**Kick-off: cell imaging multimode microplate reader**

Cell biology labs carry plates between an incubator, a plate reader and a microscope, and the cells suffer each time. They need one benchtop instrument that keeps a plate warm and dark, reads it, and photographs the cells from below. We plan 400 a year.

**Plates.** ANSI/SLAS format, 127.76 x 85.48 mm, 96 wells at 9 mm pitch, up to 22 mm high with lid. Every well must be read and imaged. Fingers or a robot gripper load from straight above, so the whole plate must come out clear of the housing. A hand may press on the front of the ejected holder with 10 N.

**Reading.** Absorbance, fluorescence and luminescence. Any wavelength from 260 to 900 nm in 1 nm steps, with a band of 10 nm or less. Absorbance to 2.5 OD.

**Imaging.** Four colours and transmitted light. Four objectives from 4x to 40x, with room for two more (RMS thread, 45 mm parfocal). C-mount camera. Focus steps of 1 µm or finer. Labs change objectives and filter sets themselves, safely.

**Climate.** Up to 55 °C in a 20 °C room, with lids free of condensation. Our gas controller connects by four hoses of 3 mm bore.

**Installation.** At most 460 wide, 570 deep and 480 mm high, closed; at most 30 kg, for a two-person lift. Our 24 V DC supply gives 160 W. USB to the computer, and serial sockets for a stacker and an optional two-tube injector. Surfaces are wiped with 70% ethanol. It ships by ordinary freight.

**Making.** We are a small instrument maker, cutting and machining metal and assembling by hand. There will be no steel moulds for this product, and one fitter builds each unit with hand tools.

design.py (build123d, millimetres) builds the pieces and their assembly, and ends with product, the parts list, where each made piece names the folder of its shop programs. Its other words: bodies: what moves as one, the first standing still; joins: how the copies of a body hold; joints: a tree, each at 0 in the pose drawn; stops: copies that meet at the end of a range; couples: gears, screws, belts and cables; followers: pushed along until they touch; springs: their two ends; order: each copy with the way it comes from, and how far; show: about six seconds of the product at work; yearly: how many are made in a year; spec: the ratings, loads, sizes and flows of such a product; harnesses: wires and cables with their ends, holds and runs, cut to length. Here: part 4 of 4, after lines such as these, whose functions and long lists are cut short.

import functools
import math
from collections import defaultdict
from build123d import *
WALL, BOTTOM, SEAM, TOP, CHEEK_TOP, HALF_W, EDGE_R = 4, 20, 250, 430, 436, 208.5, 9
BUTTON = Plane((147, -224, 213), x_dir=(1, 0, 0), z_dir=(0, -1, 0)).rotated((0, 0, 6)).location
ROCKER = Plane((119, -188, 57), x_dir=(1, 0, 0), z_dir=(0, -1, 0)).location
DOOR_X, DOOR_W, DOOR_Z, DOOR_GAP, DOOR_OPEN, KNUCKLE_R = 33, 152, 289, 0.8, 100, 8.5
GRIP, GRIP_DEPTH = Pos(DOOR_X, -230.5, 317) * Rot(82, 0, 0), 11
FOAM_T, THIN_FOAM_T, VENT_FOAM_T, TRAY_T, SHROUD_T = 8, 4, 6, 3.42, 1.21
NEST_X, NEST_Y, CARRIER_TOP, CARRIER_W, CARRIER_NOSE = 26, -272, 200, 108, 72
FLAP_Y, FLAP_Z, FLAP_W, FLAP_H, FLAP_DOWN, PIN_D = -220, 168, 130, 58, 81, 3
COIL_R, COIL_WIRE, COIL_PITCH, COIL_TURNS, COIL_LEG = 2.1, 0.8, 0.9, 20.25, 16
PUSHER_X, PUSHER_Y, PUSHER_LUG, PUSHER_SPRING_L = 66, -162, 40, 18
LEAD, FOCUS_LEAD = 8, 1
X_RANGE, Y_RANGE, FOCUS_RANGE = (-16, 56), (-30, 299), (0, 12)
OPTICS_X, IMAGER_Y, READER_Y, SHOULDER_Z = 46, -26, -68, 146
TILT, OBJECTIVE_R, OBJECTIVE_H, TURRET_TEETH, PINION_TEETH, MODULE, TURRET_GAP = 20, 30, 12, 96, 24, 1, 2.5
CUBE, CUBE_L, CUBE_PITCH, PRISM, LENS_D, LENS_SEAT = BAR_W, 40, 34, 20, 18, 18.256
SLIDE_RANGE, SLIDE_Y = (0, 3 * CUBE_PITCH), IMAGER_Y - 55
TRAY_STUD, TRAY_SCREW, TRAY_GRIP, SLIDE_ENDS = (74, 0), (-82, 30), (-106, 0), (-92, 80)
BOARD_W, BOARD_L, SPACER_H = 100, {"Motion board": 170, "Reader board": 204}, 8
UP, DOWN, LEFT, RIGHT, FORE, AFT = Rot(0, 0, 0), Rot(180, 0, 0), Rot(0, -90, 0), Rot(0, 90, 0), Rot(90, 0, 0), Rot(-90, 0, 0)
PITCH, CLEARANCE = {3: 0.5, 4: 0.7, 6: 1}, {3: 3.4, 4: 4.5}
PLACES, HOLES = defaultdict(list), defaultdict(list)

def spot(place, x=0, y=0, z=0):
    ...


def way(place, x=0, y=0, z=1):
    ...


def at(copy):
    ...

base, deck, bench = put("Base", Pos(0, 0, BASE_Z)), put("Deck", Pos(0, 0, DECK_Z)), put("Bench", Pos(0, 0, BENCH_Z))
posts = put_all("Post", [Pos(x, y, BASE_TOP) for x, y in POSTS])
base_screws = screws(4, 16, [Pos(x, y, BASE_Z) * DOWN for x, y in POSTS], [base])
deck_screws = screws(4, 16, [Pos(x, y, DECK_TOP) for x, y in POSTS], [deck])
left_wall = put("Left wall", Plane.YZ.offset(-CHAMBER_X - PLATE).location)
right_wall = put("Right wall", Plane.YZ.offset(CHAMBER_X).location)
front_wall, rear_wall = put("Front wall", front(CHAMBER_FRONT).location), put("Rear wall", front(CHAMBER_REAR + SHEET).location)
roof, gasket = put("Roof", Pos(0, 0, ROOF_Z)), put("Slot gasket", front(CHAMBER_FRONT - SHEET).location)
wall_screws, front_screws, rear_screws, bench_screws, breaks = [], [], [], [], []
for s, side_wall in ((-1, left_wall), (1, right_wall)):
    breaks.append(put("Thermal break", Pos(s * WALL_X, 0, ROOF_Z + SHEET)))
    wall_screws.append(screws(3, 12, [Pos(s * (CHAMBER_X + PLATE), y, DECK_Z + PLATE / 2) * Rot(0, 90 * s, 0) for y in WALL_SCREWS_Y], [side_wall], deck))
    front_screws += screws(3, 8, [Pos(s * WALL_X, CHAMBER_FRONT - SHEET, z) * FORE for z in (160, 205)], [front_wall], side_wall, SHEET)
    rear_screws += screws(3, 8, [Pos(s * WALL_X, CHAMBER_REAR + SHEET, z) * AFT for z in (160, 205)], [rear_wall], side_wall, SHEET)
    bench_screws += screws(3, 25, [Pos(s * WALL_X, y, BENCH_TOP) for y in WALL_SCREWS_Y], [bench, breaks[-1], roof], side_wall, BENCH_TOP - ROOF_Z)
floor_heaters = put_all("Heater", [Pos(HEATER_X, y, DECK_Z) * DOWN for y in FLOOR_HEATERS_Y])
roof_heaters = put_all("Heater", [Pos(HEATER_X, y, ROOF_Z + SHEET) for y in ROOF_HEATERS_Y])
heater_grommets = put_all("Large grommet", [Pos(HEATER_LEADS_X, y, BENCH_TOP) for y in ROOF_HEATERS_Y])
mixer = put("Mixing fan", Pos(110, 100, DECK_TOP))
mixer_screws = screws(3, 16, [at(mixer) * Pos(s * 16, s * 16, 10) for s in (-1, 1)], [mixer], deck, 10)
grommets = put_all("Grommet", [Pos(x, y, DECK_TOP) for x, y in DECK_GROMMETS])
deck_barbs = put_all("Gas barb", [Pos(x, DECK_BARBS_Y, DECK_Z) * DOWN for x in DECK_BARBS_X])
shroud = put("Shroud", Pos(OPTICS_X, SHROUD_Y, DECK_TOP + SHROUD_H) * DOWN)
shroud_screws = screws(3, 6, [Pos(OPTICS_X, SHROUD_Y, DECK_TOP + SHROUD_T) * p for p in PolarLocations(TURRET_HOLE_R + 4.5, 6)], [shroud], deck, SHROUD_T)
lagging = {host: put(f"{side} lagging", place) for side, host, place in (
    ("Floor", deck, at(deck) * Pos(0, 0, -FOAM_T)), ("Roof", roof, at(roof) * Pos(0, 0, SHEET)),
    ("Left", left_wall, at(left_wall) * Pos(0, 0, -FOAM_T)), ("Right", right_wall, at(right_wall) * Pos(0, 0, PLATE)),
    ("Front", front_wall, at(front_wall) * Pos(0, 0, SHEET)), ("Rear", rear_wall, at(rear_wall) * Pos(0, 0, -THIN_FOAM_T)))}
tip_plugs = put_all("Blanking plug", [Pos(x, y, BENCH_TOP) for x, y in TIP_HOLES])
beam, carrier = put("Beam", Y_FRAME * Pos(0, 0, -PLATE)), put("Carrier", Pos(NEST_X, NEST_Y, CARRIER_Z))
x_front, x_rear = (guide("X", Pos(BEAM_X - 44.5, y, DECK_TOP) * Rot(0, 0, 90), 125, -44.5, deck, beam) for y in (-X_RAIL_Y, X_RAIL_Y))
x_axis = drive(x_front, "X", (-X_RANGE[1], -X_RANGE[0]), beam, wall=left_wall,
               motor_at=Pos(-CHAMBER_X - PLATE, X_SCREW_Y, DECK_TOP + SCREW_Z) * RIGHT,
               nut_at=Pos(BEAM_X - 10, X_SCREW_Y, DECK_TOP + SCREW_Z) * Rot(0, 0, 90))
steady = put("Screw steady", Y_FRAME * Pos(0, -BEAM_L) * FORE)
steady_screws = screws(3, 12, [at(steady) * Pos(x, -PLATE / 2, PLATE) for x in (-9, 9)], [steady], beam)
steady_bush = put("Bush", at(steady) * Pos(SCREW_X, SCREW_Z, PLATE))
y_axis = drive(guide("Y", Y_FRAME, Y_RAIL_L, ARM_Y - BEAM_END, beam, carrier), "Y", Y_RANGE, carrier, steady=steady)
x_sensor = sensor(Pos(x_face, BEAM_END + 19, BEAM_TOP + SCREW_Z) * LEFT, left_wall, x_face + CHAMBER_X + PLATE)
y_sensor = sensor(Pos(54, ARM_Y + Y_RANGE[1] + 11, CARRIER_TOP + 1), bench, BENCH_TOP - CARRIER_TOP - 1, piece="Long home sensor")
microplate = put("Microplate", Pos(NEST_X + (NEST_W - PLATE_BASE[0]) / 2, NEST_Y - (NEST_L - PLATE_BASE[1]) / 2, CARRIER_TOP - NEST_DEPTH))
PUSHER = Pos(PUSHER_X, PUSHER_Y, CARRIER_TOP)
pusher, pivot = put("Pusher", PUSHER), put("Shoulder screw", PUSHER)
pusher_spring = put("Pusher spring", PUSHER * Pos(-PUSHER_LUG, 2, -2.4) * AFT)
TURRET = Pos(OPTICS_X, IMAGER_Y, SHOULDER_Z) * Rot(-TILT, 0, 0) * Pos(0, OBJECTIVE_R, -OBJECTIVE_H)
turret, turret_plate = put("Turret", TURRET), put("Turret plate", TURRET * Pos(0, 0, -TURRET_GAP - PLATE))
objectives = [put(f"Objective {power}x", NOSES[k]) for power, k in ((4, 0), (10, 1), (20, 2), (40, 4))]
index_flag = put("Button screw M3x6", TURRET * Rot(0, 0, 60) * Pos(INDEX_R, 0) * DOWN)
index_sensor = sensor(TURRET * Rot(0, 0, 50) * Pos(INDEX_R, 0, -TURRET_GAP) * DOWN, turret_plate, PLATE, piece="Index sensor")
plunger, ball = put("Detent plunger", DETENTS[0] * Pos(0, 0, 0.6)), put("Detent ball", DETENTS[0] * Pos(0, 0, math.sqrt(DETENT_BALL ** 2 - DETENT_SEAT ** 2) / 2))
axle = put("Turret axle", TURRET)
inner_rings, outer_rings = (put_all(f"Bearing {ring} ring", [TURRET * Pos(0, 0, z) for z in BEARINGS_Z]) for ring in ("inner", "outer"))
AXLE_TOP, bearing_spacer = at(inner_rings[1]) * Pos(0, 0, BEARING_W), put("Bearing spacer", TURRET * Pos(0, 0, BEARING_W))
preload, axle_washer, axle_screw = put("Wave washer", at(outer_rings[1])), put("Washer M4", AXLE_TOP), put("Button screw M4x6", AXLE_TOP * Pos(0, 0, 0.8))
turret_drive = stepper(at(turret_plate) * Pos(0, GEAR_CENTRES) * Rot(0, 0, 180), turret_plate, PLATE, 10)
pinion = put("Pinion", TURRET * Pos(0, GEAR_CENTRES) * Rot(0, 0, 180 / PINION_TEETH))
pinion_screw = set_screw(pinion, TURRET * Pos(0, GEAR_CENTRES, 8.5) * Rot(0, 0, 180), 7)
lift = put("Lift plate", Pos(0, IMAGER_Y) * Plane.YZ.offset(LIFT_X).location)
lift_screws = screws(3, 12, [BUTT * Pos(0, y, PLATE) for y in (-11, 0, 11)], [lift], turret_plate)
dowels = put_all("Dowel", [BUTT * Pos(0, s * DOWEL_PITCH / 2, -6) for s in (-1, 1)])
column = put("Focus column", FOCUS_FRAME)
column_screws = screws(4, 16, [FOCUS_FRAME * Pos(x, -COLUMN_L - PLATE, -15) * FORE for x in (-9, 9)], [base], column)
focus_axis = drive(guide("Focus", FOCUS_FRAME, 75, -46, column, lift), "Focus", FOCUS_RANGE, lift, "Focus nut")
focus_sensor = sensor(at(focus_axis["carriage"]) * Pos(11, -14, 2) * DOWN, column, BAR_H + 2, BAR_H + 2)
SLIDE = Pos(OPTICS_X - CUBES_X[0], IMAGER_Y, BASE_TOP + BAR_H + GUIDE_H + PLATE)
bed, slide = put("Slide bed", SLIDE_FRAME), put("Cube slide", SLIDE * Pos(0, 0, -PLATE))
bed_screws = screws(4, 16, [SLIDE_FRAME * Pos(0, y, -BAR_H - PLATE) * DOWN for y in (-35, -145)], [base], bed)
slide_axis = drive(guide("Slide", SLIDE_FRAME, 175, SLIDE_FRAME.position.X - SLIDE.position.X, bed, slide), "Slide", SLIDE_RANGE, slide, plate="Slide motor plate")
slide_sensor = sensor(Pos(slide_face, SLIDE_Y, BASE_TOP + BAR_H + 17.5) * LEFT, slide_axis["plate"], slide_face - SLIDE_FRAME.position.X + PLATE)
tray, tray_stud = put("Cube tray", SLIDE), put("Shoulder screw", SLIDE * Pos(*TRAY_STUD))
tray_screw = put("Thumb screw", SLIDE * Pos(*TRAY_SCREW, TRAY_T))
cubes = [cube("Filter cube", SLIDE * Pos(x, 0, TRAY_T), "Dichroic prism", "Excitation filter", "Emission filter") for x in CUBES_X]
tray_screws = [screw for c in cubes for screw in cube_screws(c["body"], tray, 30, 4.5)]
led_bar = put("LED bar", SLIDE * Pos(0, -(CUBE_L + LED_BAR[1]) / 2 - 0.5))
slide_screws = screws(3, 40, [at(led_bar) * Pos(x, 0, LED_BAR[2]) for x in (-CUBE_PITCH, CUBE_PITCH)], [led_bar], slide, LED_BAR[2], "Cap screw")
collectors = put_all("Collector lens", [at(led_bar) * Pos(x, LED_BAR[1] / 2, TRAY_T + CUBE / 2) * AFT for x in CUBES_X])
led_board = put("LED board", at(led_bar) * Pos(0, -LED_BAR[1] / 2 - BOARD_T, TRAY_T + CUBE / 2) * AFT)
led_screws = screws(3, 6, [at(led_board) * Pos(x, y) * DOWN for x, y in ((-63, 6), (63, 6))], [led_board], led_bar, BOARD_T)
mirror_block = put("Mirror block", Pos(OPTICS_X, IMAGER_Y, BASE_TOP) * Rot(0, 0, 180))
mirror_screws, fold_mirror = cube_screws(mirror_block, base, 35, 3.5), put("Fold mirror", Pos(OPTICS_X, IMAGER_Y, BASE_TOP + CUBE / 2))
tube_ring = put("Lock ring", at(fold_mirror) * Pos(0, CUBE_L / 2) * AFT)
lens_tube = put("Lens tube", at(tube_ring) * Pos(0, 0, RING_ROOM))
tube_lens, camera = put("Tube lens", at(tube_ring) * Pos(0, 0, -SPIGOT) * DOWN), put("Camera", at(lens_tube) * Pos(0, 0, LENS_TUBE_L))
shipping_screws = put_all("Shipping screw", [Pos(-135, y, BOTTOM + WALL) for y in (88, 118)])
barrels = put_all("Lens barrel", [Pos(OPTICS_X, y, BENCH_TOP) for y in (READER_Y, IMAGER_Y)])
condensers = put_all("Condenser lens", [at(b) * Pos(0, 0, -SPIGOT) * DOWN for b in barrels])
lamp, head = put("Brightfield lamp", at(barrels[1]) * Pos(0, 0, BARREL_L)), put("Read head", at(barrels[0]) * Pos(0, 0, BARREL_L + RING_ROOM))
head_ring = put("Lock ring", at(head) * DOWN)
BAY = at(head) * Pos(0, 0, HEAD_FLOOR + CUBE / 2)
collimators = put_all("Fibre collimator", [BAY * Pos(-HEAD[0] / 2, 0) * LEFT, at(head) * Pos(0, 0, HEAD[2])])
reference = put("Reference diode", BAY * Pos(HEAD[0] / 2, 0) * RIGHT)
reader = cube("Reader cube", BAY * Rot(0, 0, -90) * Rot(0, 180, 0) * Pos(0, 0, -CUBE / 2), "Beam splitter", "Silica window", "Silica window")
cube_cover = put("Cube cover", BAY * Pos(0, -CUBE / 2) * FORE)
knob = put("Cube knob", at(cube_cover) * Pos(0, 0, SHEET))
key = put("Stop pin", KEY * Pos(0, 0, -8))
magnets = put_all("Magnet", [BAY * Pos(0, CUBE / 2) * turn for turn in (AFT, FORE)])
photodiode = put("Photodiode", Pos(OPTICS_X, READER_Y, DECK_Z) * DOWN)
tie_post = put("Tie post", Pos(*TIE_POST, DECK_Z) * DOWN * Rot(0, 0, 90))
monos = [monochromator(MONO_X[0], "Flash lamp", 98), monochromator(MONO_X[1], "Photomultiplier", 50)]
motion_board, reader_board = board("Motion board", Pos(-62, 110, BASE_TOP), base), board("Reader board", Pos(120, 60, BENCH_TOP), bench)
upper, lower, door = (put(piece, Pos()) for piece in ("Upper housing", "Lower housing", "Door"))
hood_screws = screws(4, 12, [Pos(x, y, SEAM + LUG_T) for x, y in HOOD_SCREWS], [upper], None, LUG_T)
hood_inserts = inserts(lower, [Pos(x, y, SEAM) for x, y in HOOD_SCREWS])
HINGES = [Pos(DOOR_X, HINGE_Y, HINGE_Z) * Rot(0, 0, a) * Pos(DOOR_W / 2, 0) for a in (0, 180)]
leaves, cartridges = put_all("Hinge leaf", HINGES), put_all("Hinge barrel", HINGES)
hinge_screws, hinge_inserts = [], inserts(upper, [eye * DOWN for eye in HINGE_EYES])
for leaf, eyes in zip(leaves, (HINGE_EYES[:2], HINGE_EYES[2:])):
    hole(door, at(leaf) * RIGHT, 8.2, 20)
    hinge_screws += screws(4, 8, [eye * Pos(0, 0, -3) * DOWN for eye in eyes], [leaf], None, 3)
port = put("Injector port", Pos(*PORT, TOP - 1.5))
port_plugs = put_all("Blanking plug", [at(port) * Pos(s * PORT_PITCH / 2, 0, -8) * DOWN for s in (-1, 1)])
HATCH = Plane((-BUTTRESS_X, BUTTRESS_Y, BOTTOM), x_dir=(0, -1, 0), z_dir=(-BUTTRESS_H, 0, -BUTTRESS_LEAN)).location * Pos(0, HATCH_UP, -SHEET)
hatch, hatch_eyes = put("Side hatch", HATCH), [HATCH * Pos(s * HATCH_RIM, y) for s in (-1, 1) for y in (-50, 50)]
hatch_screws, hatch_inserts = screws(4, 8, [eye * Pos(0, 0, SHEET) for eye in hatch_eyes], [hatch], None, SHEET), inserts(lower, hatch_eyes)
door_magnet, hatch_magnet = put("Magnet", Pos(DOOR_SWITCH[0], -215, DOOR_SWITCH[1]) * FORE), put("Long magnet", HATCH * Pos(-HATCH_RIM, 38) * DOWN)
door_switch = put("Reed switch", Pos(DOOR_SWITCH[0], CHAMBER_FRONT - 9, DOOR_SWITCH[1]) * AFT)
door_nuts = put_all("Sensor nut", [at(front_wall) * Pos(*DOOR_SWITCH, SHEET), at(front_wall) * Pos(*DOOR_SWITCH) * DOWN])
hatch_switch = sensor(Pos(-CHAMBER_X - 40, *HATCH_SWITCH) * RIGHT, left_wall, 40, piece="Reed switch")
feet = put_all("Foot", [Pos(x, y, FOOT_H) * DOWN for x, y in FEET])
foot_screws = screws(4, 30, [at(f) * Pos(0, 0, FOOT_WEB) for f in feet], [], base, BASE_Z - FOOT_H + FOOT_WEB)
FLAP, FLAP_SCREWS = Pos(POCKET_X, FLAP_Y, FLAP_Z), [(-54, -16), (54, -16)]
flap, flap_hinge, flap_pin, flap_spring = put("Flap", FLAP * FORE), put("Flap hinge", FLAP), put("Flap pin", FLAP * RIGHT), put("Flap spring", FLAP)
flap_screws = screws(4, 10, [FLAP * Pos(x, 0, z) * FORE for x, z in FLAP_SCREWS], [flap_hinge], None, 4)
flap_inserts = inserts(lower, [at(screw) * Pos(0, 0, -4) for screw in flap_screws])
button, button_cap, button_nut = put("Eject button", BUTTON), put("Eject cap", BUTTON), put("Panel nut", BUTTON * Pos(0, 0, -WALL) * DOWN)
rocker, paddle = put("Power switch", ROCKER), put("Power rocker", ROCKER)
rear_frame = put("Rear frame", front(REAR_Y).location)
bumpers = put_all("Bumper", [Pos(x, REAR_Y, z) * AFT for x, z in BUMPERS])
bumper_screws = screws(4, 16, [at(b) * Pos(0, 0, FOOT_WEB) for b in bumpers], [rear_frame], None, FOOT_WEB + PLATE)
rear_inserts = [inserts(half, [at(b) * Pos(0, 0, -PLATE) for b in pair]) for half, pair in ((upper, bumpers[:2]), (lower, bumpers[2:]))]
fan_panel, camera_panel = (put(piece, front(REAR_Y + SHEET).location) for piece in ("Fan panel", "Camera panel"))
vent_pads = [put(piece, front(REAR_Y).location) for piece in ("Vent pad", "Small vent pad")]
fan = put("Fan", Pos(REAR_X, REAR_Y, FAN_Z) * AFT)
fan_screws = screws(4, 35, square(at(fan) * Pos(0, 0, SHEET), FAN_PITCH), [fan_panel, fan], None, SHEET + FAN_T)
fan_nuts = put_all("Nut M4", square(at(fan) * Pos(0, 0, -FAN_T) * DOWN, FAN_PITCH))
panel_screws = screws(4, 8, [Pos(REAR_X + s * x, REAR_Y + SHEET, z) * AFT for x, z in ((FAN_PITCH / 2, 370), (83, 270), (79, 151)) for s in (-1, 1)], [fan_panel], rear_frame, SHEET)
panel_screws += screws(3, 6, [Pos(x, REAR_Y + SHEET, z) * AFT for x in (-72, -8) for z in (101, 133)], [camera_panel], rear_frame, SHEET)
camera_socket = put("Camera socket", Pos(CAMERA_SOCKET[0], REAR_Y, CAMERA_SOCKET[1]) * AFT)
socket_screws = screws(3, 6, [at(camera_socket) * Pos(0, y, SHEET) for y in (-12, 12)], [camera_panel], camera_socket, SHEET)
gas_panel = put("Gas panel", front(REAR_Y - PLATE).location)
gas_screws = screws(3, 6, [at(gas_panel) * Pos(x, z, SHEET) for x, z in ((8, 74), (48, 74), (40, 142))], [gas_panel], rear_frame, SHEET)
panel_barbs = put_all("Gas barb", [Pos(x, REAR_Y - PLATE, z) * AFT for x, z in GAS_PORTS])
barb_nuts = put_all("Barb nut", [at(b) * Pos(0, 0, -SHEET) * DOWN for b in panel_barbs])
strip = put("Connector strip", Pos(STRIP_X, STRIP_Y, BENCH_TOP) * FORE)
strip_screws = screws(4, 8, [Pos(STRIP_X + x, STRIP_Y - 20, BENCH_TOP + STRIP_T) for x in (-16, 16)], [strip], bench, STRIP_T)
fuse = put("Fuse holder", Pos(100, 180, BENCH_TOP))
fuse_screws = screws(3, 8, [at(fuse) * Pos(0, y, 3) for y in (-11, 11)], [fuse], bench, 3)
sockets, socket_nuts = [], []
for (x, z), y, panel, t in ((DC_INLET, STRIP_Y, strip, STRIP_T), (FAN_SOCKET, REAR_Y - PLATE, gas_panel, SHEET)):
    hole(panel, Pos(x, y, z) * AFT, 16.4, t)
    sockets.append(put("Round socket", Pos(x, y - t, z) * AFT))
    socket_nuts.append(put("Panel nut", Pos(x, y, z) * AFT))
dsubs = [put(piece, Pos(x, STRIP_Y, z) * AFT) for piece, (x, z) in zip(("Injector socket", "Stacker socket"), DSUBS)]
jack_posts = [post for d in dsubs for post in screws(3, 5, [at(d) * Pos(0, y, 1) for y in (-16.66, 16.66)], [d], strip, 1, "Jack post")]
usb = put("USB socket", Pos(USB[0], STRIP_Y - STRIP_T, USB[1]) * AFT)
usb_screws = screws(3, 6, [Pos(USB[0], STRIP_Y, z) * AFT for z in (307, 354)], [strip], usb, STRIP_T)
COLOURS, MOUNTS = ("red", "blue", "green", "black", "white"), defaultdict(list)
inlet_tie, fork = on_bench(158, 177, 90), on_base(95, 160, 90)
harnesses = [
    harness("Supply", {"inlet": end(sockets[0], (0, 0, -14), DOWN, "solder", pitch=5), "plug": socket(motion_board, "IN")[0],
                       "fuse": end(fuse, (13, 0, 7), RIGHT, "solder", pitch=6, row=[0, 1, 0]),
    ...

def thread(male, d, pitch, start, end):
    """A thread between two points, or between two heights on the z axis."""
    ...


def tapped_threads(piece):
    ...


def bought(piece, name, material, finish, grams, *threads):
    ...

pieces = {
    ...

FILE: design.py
    **bought("Cube knob", "knurled knob with M4 stud", "aluminium", "aluminium", 6, thread(True, 4, 0.7, 0, -6)),
    **bought("Fan", "fan 92 x 25, 24 V 2 W", "PBT-GF30", "black plastic", 90),
    **bought("Mixing fan", "blower fan 40 x 10, 24 V 1 W", "PBT-GF30", "black plastic", 12),
    **bought("Eject button", "push button switch 16 mm, 3 N", "PC", "#1c1c22 plastic", 6, thread(True, 16, 1, 0, -14)),
    **bought("Eject cap", "push button switch 16 mm, 3 N", "PC", "#1d2a44 plastic", 1),
    **bought("Power switch", "snap-in rocker switch 22 x 13, 10 A", "PA6", "black plastic", 5),
    **bought("Power rocker", "snap-in rocker switch 22 x 13, 10 A", "PA6", "black plastic", 1),
    **bought("Round socket", "circular panel socket, 4 pins, 24 V 10 A", "PA6", "black plastic", 8, thread(True, 16, 1, 0, 11)),
    **bought("Injector socket", "D-sub HD26 socket", "steel", "steel", 9),
    **bought("Stacker socket", "D-sub DA15 socket", "steel", "steel", 9),
    **bought("USB socket", "USB-B panel socket", "steel", "steel", 9),
    **bought("Camera socket", "USB 3 micro-B panel socket", "PA6", "black plastic", 8),
    **bought("Hinge leaf", "torque hinge, cartridge type, 0.5 N m", "steel", "blackened steel", 15),
    **bought("Hinge barrel", "torque hinge, cartridge type, 0.5 N m", "steel", "blackened steel", 6),
    **bought("Foot", "screw-on rubber foot 21 x 10 with steel washer", "rubber", "black rubber", 4),
    **bought("Bumper", "screw-on rubber bumper 25 x 17 with steel washer", "rubber", "black rubber", 8),
    **bought("Sensor nut", "lock nut M8x1", "brass", "steel", 2, thread(False, 8, 1, 0, 3)),
    **bought("Insert", "self-tapping threaded insert M4, 6.5 x 8", "brass", "brass", 1.2, thread(False, 4, 0.7, 0, -8), thread(True, 6.5, -0.75, 0, -8)),
    **bought("Grommet", "rubber grommet for an 8 mm hole", "rubber", "black rubber", 0.5),
    **bought("Large grommet", "rubber grommet for a 19 mm hole", "rubber", "black rubber", 1.2),
    **bought("Panel nut", "panel nut M16x1", "PA6-GF30", "black plastic", 2, thread(False, 16, 1, 0, 4)),
    **bought("Spacer M3x5", "hexagon spacer M3 x 8, male and female", "brass", "brass", 2, thread(True, 3, 0.5, 0, -5), thread(False, 3, 0.5, SPACER_H, 2)),
    **bought("Jack post M3x5", "D-sub jack post, 4-40 UNC inside, M3 stud", "brass", "steel", 1, thread(True, 3, 0.5, 0, -5)),
    **bought("Tie mount", "self-adhesive cable tie mount 13 x 13", "PA6", "white plastic", 0.3),
    **bought("Tie post", "stand-off cable tie mount, 25 high, with M4 stud", "PA6", "white plastic", 1.7, thread(True, 4, 0.7, 0, -6)),
    "Microplate": {"bought": "96-well microplate, SBS", "material": "PS", "finish": "clear", "grams": 60, "prop": True},
    "Bearing inner ring": {"bought": "BEARING 688"}, "Bearing outer ring": {"bought": "BEARING 688"},
    "Stop pin": {"bought": "ISO2338 4x14"}, "Magnet": {"bought": "MAGNET 6x3"}, "Long magnet": {"bought": "MAGNET 6x6"}, "Barb nut": {"bought": "ISO4035 M6"},
    "Flag pin": {"bought": "ISO2338 4x12"}, "Dowel": {"bought": "ISO2338 3x12"}, "Nut M4": {"bought": "ISO4032 M4"},
    "Washer M3": {"bought": "ISO7089 M3"}, "Washer M4": {"bought": "ISO7089 M4"}, "Set screw": {"bought": "ISO4026 M3x4"},
    # The stage shakes: screws in metal go in with a medium thread locker, which is not listed under the joins
    **{name: {"bought": "ISO7380 " + name.split()[-1], "finish": "blackened steel"} for name in PLACES if name.startswith("Button screw")},
    **{name: {"bought": "ISO4762 " + name.split()[-1]} for name in PLACES if name.startswith("Cap screw")},
}
for name in ("Deck", "Bench", "Mirror block", "Read head", "Turret plate", "Monochromator case"):
    pieces[name]["threads"] = tapped_threads(name)


def optics_of(c):
    return [c["prism"], *c["filters"]]


def rider(axis):
    return [axis["carriage"], *axis["washers"], *axis["rider screws"], *([axis["nut"]] if "nut" in axis else [])]


AXES = {"cross": (x_axis, "frame", "beam"), "carrier": (y_axis, "beam", "carrier"), "focus": (focus_axis, "frame", "lift"), "channel": (slide_axis, "frame", "slide")}
MONOS = dict(zip(("excitation", "emission"), monos))
INSIDE, OUTSIDE = ({"carrier screw": 360 * y / LEAD} for y in (IMAGER_Y - NEST_Y, Y_RANGE[0]))
AT_HATCH = {"channel screw": 360 * SLIDE_RANGE[1] / LEAD}
bodies = {
    "frame": [base],
    "beam": [beam, *rider(x_axis), *rider(x_rear), *(y_axis[k] for k in ("rail", "plate", "motor")),
             *(c for k in ("rail screws", "plate screws", "motor screws", "pins") for c in y_axis[k]), steady, steady_bush, *steady_screws, *MOUNTS[y_axis["plate"]]],
    "carrier": [carrier, *rider(y_axis), pivot, pusher_spring], "pusher": [pusher], "plate": [microplate], "flap": [flap],
    "lift": [lift, *rider(focus_axis), *lift_screws, *dowels, turret_plate, axle, *inner_rings, bearing_spacer, axle_washer, axle_screw, *index_sensor,
             plunger, turret_drive["motor"], *turret_drive["screws"], *MOUNTS[lift]], "detent": [ball],
    "turret": [turret, index_flag, *objectives, *outer_rings, preload], "pinion": [pinion, pinion_screw, turret_drive["shaft"]],
    "slide": [slide, *MOUNTS[slide], *rider(slide_axis), *slide_screws, led_bar, *collectors, led_board, *led_screws, tray_stud],
    "tray": [tray, *tray_screws, *(p for c in cubes for p in (c["body"], *optics_of(c)))], "tray screw": [tray_screw],
    **{f"{name} screw": [axis["spindle"]] for name, (axis, _, _) in AXES.items()},
    **{name: [m["shaft"], m["holder"], m["set screw"], m["flag"], *m["gratings"]] for name, m in MONOS.items()},
    **{f"{name} filter": [m["drum drive"]["shaft"], m["drum"], m["drum screw"], *m["filters"]] for name, m in MONOS.items()},
    "reader cube": [reader["body"], *optics_of(reader), cube_cover, knob, magnets[1]],
    "door": [door, door_magnet, *cartridges], "eject cap": [button_cap], "rocker": [paddle],
}


def joint(name, kind, on, moves, place, span=None, **more):
    """A joint along or about the z axis of a place."""
    return {"name": name, "type": kind, "on": on, "moves": moves, "at": spot(place), "axis": way(place), **({"range": list(span)} if span else {}), **more}


# Each axis finds its zero at a sensor. The controller keeps the axes from meeting: the lift is down while
# the carrier travels or the turret turns, and the beam is at 0 while the carrier passes the slot.
joints, couples, stops = [], [], []
for name, (axis, on, moves) in AXES.items():
    ratio, first = (FOCUS_LEAD if name == "focus" else LEAD) / 360, {"after": INSIDE} if name == "cross" else {}
    joints += [joint(name, "slide", on, moves, at(axis["carriage"]) * AFT, axis["travel"], **first),
               joint(f"{name} screw", "hinge", on, f"{name} screw", at(axis["spindle"]), [end / ratio for end in axis["travel"]], **first)]
    couples.append({"follows": name, "drive": f"{name} screw", "ratio": ratio, "between": [axis["nut"], axis["spindle"]], "starts": 1 if name == "focus" else 4})
    stops += [{"joint": name, "at": end, "between": [axis["carriage"], pin]} for end, pin in zip(axis["travel"], axis["stops"])]

joints += [
    # The plate only lies in the nest, and the hand lifts it off
    joint("plate", "slide", "carrier", "plate", at(microplate), (0, 20), comes_out=True, after=OUTSIDE, holds_by="hand"),
    # The plate stops the pusher at 0; in an empty nest it turns 2 degrees further, until its lug meets the pocket's end
    joint("pusher", "hinge", "carrier", "pusher", PUSHER, (-5, 0)),
    joint("flap", "hinge", "frame", "flap", FLAP * RIGHT, (-90, FLAP_DOWN)),
    joint("pinion", "hinge", "lift", "pinion", at(pinion)),
    joint("turret", "hinge", "lift", "turret", TURRET),
    joint("detent", "slide", "lift", "detent", at(ball), (0, 0.9)),
    joint("tray screw", "screw", "slide", "tray screw", at(tray_screw), (0, 3600), pitch=PITCH[4], comes_out=True, after=AT_HATCH),
    joint("tray", "slide", "slide", "tray", SLIDE * LEFT, (0, 60), comes_out=True, after={**AT_HATCH, "tray screw": 360}, holds_by=[tray_screw, tray]),
    # The gratings work from 8 to 38 degrees off the zero order
    *(joint(name, "hinge", "frame", name, at(m["shaft"])) for name, m in MONOS.items()),
    # A drum finds its place by the light that it lets through
    *(joint(f"{name} filter", "hinge", "frame", f"{name} filter", at(m["drum drive"]["shaft"])) for name, m in MONOS.items()),
    joint("door", "hinge", "frame", "door", HINGES[0] * LEFT, (0, DOOR_OPEN), holds_by=[leaves[0], cartridges[0]]),
    joint("reader cube", "slide", "frame", "reader cube", BAY * FORE, (0, 45), comes_out=True, after={"door": DOOR_OPEN}, holds_by=magnets),
    # The cap keeps no setting: the spring inside the switch returns it
    joint("eject", "slide", "frame", "eject cap", BUTTON * DOWN, (0, 1.5), holds_by=[button, button_cap]),
    # The rocker snaps over inside its switch
    joint("power", "hinge", "frame", "rocker", ROCKER * AFT, (0, 20), holds_by=[rocker, paddle]),
]
couples.append({"follows": "turret", "drive": "pinion", "ratio": -PINION_TEETH / TURRET_TEETH, "between": [turret, pinion]})
stops += [{"joint": "flap", "at": -90, "between": [flap, lower]}, {"joint": "flap", "at": FLAP_DOWN, "between": [flap, flap_screws[0]]},
          {"joint": "door", "at": 0, "between": [door, upper]}, {"joint": "tray", "at": 0, "between": [tray, tray_stud]},
          {"joint": "door", "at": DOOR_OPEN, "between": [door, upper]}, {"joint": "reader cube", "at": 0, "between": [reader["body"], head]}]

glued = [(flap_pin, flap_hinge), (gasket, front_wall), (port, upper), (fold_mirror, mirror_block), (tube_lens, lens_tube), *zip(condensers, barrels), *zip(magnets, (head, reader["body"]))]
glued += [(door_magnet, door), (hatch_magnet, hatch), (cube_cover, reader["body"]), *zip(vent_pads, (fan_panel, camera_panel)), *((pad, host) for host, pad in lagging.items())]
for parts, seat in ((floor_heaters, deck), (roof_heaters, roof), (collectors, led_bar), (cartridges, door), (outer_rings, turret),
                    *((optics_of(c), c["body"]) for c in (*cubes, reader)), *((m["gratings"], m["holder"]) for m in monos), *((m["filters"], m["drum"]) for m in monos),
                    *(([m[k] for k in ("slits", "prism", "baffle", "socket")], m["case"]) for m in monos), *((mounts, host) for host, mounts in MOUNTS.items())):
    glued += [(part, seat) for part in parts]
pressed = [(steady_bush, steady), (key, head), *((m["flag"], m["holder"]) for m in monos)]
for parts, seat in ((dowels, turret_plate), (tip_plugs, bench), (port_plugs, port), *((axis["pins"], axis["bed"]) for axis, _, _ in AXES.values())):
    pressed += [(part, seat) for part in parts]
joins = [[*pair, "glue"] for pair in glued] + [[*pair, "press"] for pair in pressed] + [[rocker, lower, "snap"]]


def bring(what, side=UP, travel=60):
    """A step: copies come from where the z axis of side points."""
    return [{"put": [what] if isinstance(what, str) else list(what), "from": way(side), "travel": travel}]


def drive_in(parts, travel=15, turn=UP):
    """Steps: each copy comes along its own axis; those that are parallel go in together."""
    sides = defaultdict(list)
    for copy in parts:
        sides[tuple(way(at(copy) * turn))].append(copy)
    return [{"put": names, "from": list(side), "travel": travel} for side, names in sides.items()]


def group(name, first, *steps):
    return [{"group": name, "steps": [{"put": [first]}, *(step for some in steps for step in some)]}]


def guide_steps(axis):
    return bring(axis["rail"], axis["frame"]) + drive_in(axis["rail screws"]) + bring(axis["carriage"], axis["frame"] * FORE, 120) + drive_in(axis.get("pins", []))


def motor_steps(axis):
    return drive_in([axis["motor"], axis["spindle"]], 400, DOWN) + drive_in(axis["motor screws"])


def axis_steps(axis):
    return (guide_steps(axis) + group(f"plate with {axis['motor']}", axis["plate"], motor_steps(axis)) + bring(f"@plate with {axis['motor']}", axis["frame"] * AFT, 400)
            + drive_in(axis["plate screws"]) + bring(axis["nut"], at(axis["spindle"]), 70))


def rider_steps(axis):
    return drive_in(axis["washers"]) + drive_in(axis["rider screws"], 20)


def cube_steps(c):
    return bring(c["prism"], at(c["body"])) + drive_in(c["filters"])


def sensor_steps(pair):
    return drive_in(pair[:1], 50) + drive_in(pair[1:], 35)


def stepper_steps(s):
    return bring([s["motor"], s["shaft"]]) + drive_in(s["washers"], 90) + drive_in(s["screws"], 90)


def monochromator_steps(name, m):
    return (group(f"{name} gratings", m["holder"], drive_in([m["flag"], *m["gratings"]])) + group(f"{name} filters", m["drum"], drive_in(m["filters"]))
            + group(f"{name} unit", m["case"], stepper_steps(m), stepper_steps(m["drum drive"]), bring(f"@{name} filters", DOWN, 90), drive_in([m["drum screw"]], 12),
                    bring(f"@{name} gratings", DOWN, 90), drive_in([m["set screw"]], 8), sensor_steps(m["sensor"]),
                    bring([m["slits"], m["prism"]], DOWN, 90), bring(m["baffle"], DOWN))
            + bring(f"@{name} unit") + bring(m["unit"], FORE) + drive_in(m["foot washers"]) + drive_in(m["feet"]) + drive_in([m["socket"]]))


def board_steps(b):
    return drive_in(b["spacers"]) + bring(b["board"]) + drive_in(b["screws"])


# The carrier is run in while the lower housing goes on; its nut follows on the screw
DRAWN_IN = {copy: [0, IMAGER_Y - NEST_Y, 0] for copy in (*bodies["carrier"], pusher) if copy not in (y_axis["nut"], *y_axis["rider screws"][-2:])}
# The door stands open while the hood's screws go in
OPENED = dict.fromkeys(bodies["door"], [0, 0, 200])
order = [
    {"put": [base]}, *bring(posts + MOUNTS[base]), *drive_in(base_screws, 20), *board_steps(motion_board),
    *group("camera path", mirror_block, bring(fold_mirror), group("tube", lens_tube, bring([tube_lens, tube_ring], FORE)), bring("@tube", AFT), bring(camera, AFT)),
    *bring("@camera path"), *drive_in(mirror_screws, 40),
    *(step for k, c in enumerate(cubes) for step in group(f"cube {k}", c["body"], cube_steps(c))),
    *group("cubes", tray, *(bring(f"@cube {k}") for k in range(len(cubes))), drive_in(tray_screws, 40)),
    *group("lamps", led_bar, drive_in(collectors), bring(led_board, FORE), drive_in(led_screws)),
    *group("changer", bed, axis_steps(slide_axis), bring(slide), rider_steps(slide_axis), bring("@lamps"),
           drive_in([*slide_screws, tray_stud, tray_screw], 45), sensor_steps(slide_sensor), bring("@cubes", LEFT, 180)),
    *bring("@changer"), *drive_in(bed_screws + MOUNTS[slide], 20),
    *group("nosepiece", turret, bring([inner_rings[0], outer_rings[0]], TURRET * DOWN), bring([bearing_spacer, preload], TURRET),
           bring([inner_rings[1], outer_rings[1]], TURRET), drive_in([index_flag])),
    *group("revolver", turret_plate, drive_in([axle, *dowels]), bring([turret_drive["motor"], turret_drive["shaft"]], TURRET * DOWN), drive_in(turret_drive["screws"]),
           drive_in([pinion, pinion_screw], 20), bring("@nosepiece", TURRET), drive_in([axle_washer]), drive_in([axle_screw]), drive_in(objectives),
           sensor_steps(index_sensor), drive_in([plunger, ball])),
    *group("focus drive", column, axis_steps(focus_axis), bring(lift, LEFT), rider_steps(focus_axis), bring("@revolver", LEFT), drive_in(lift_screws + MOUNTS[lift]), sensor_steps(focus_sensor)),
    *bring("@focus drive"), *drive_in(column_screws, 20),
    *group("side", left_wall, motor_steps(x_axis), bring(x_axis["nut"], RIGHT, 100), sensor_steps(x_sensor), sensor_steps(hatch_switch)),
    *group("stage", deck, drive_in([*floor_heaters, photodiode, tie_post, *deck_barbs], 40), guide_steps(x_axis), guide_steps(x_rear), bring([mixer, shroud, *grommets]), drive_in(mixer_screws + shroud_screws, 20),
           bring("@side", LEFT, 160), bring(right_wall, RIGHT), drive_in(wall_screws[0] + wall_screws[1]), bring(beam),
           rider_steps(x_axis), rider_steps(x_rear), axis_steps(y_axis), group("steady", steady, drive_in([steady_bush])), bring("@steady", FORE), drive_in(steady_screws + MOUNTS[y_axis["plate"]] + MOUNTS[deck]),
           bring(lagging[deck], DOWN), bring(lagging[left_wall], LEFT), bring(lagging[right_wall], RIGHT)),
    *bring("@stage"), *drive_in(deck_screws, 20),
    *bring(carrier), *rider_steps(y_axis), *bring(pusher_spring), *bring(pusher), *drive_in([pivot]),
    *bring(front_wall, FORE, 160), *drive_in(front_screws), *bring(gasket, FORE, 160), *bring(rear_wall, AFT), *drive_in(rear_screws),
    *bring(lagging[front_wall], FORE), *bring(lagging[rear_wall], AFT),
    *bring(roof), *bring(roof_heaters + breaks), *bring(lagging[roof]),
    *group("lid", bench, bring(heater_grommets + tip_plugs)), *bring("@lid"), *drive_in(bench_screws, 35), *sensor_steps(y_sensor), *drive_in([door_switch]), *drive_in(door_nuts, 45),
    *(step for k, (b, lens) in enumerate(zip(barrels, condensers)) for step in group(f"barrel {k}", b, drive_in([lens]))),
    # The head needs room to turn, so it goes on before the second barrel
    *group("head", head, bring(magnets[0], FORE), drive_in([*collimators, reference, key], 20)), *bring("@barrel 0"), *bring(head_ring), *bring("@head"), *bring("@barrel 1", UP, 150), *bring(lamp),
    *group("reader cube", reader["body"], cube_steps(reader), drive_in([cube_cover]), drive_in([knob]), bring(magnets[1], AFT)), *bring("@reader cube", FORE),
    *monochromator_steps("excitation", monos[0]), *monochromator_steps("emission", monos[1]), *board_steps(reader_board),
    *bring([fuse, *MOUNTS[bench], *MOUNTS[monos[1]["case"]]]), *drive_in(fuse_screws),
    *group("ports", strip, bring([sockets[0], usb], FORE), drive_in([socket_nuts[0], *dsubs, *usb_screws]), drive_in(jack_posts)),
    *bring("@ports"), *drive_in(strip_screws),
    *group("hood", upper, drive_in(hinge_inserts + rear_inserts[0] + [port]), drive_in(port_plugs), bring(door, Rot(15, 0, 0), 160), bring(door_magnet, AFT),
           *(bring(pair, at(pair[0]) * RIGHT, 30) for pair in zip(leaves, cartridges)), drive_in(hinge_screws)),
    *group("tub", lower, drive_in(flap_inserts + hatch_inserts + hood_inserts + rear_inserts[1]), drive_in([button, button_cap], 20), drive_in([button_nut])),
    {**bring("@tub", DOWN, 240)[0], "aside": DRAWN_IN},
    *drive_in(feet), *drive_in(foot_screws, 35), *drive_in([rocker, paddle], 30), *bring("@hood", UP, 220), {**bring(hood_screws, UP, 180)[0], "aside": OPENED},
    *group("shutter", flap_hinge, bring(flap, FORE), bring(flap_spring, Rot(135, 0, 0)), bring(flap_pin, RIGHT, 140)),
    *bring("@shutter", FORE, 140), *drive_in(flap_screws),
    *group("gas inlet", gas_panel, drive_in(panel_barbs, 25), drive_in(barb_nuts, 25), bring(sockets[1], FORE), drive_in([socket_nuts[1]])),
    *group("back", rear_frame, bring([fan_panel, camera_panel], AFT), drive_in(panel_screws), bring([fan, camera_socket, *vent_pads], FORE), drive_in(fan_screws + socket_screws, 40), drive_in(fan_nuts),
           bring("@gas inlet", FORE), drive_in(gas_screws)),
    {"put": shipping_screws, "path": [[0, 0, 30], [0, -70, 0], [-100, 0, 0]]},
    *group("hatch", hatch, drive_in([hatch_magnet])), *bring("@hatch", HATCH), *drive_in(hatch_screws),
    *bring("@back", AFT), *drive_in(bumpers), *drive_in(bumper_screws, 35), {"put": [microplate], "path": [[0, 0, 3], [0, -150, 0]]},
]


def act(name, joint, start, stop, grip, point, curve, *by):
    return {"act": name, "joint": joint, "from": start, "to": stop, "grip": grip, "at": point, "hold": lower, "by": by, "curve": curve, "source": "worked"}


product = {
    "name": "Cell imaging multimode microplate reader",
    "yearly": 400,
    "pieces": pieces, "bodies": bodies, "joins": joins, "joints": joints, "couples": couples, "stops": stops, "order": order, "harnesses": harnesses,
    "followers": [{"joint": "flap", "between": [flap, carrier], "toward": -1},
                  {"joint": "pusher", "between": [pusher, front_wall], "toward": 1},
                  {"joint": "detent", "between": [ball, turret], "toward": -1}],
    "springs": [{"copy": flap_spring, "from": ["frame", spot(FLAP, -COIL_TURNS * COIL_PITCH / 2, COIL_R, -COIL_LEG)],
                 "to": ["flap", spot(FLAP, COIL_TURNS * COIL_PITCH / 2, -COIL_LEG, COIL_R)]},
                {"copy": pusher_spring, "from": ["pusher", spot(at(pusher_spring))], "to": ["carrier", spot(at(pusher_spring), z=PUSHER_SPRING_L)]}],
    "show": [{"move": {"door": DOOR_OPEN}, "seconds": 0.7}, {"move": {"door": 0}, "seconds": 0.7},
             {"move": {"eject": 1.5}, "seconds": 0.2}, {"move": {"eject": 0}, "seconds": 0.2},
             {"move": INSIDE, "seconds": 1.5},
             {"move": {"cross screw": -900, "pinion": 240, "channel screw": 360 * CUBE_PITCH / LEAD,
                       "excitation": 17, "emission": 19, "excitation filter": 60, "emission filter": 60}, "seconds": 0.5},
             {"move": {"focus screw": 3600}, "light": True, "seconds": 0.5},
             {"move": {"focus screw": 0}, "seconds": 0.3}, {"move": {"cross screw": 0}, "seconds": 0.2},
             {"move": {"carrier screw": 0}, "seconds": 1.5}],
    "spec": {
        "size": [2 * HALF_W, None, CHEEK_TOP], "volts": 24, "watts": 130, "hot": dict.fromkeys(floor_heaters + roof_heaters, 65),
        "mates": [[carrier, "SBS nest"], [microplate, "SBS plate"], [microplate, "wells 96"], [turret, "RMS nosepiece"], [lens_tube, "C-mount male"]],
        "wetted": [microplate], "meets": ["water"], "range_c": [18, 65],
        "acts": [
            act("switch on", "power", 0, 20, paddle, spot(ROCKER, 7, 0, 5), [(0, 1), (9, 4), (12, 1), (20, 3)], "the snap action of the bought switch"),
            act("key press", "eject", 0, 1.5, button_cap, spot(BUTTON, z=5), [(0, 1), (1, 3), (1.2, 2), (1.5, 4)], "the spring of the bought switch"),
            act("plate in nest", "plate", 20, 0, microplate, spot(at(microplate), z=9), [(20, -0.6), (2.5, -0.6), (0, 1)], [microplate, carrier]),
            act("lift", "plate", 0, 20, microplate, spot(at(microplate), z=9), [(0, 0.7), (2.5, 0.6), (20, 0.6)]),
            act("open the top hatch", "door", 0, DOOR_OPEN, door, spot(GRIP, 0, 14, -3), [(0, 6), (40, 6), (DOOR_OPEN, 4.9)], "the friction of two torque hinges"),
            act("draw out the reader's cube", "reader cube", 0, 45, knob, spot(at(knob), z=22), [(0, 5), (2, 2), (6, 0.5), (45, 0.3)], *magnets),
            # The side hatch is unscrewed first; the tray, 0.6 kg, slides dry
            act("loosen the tray's thumb screw", "tray screw", 0, 360, tray_screw, spot(at(tray_screw), z=14.5), [(0, 150), (15, 5), (360, 5)], [tray_screw, tray]),
            act("draw out the cube tray", "tray", 0, 60, tray, spot(SLIDE, TRAY_GRIP[0] - 12.5, 0, TRAY_T / 2), [(0, 2.5), (2, 2), (60, 2)], [tray, slide]),
        ],
    },
}
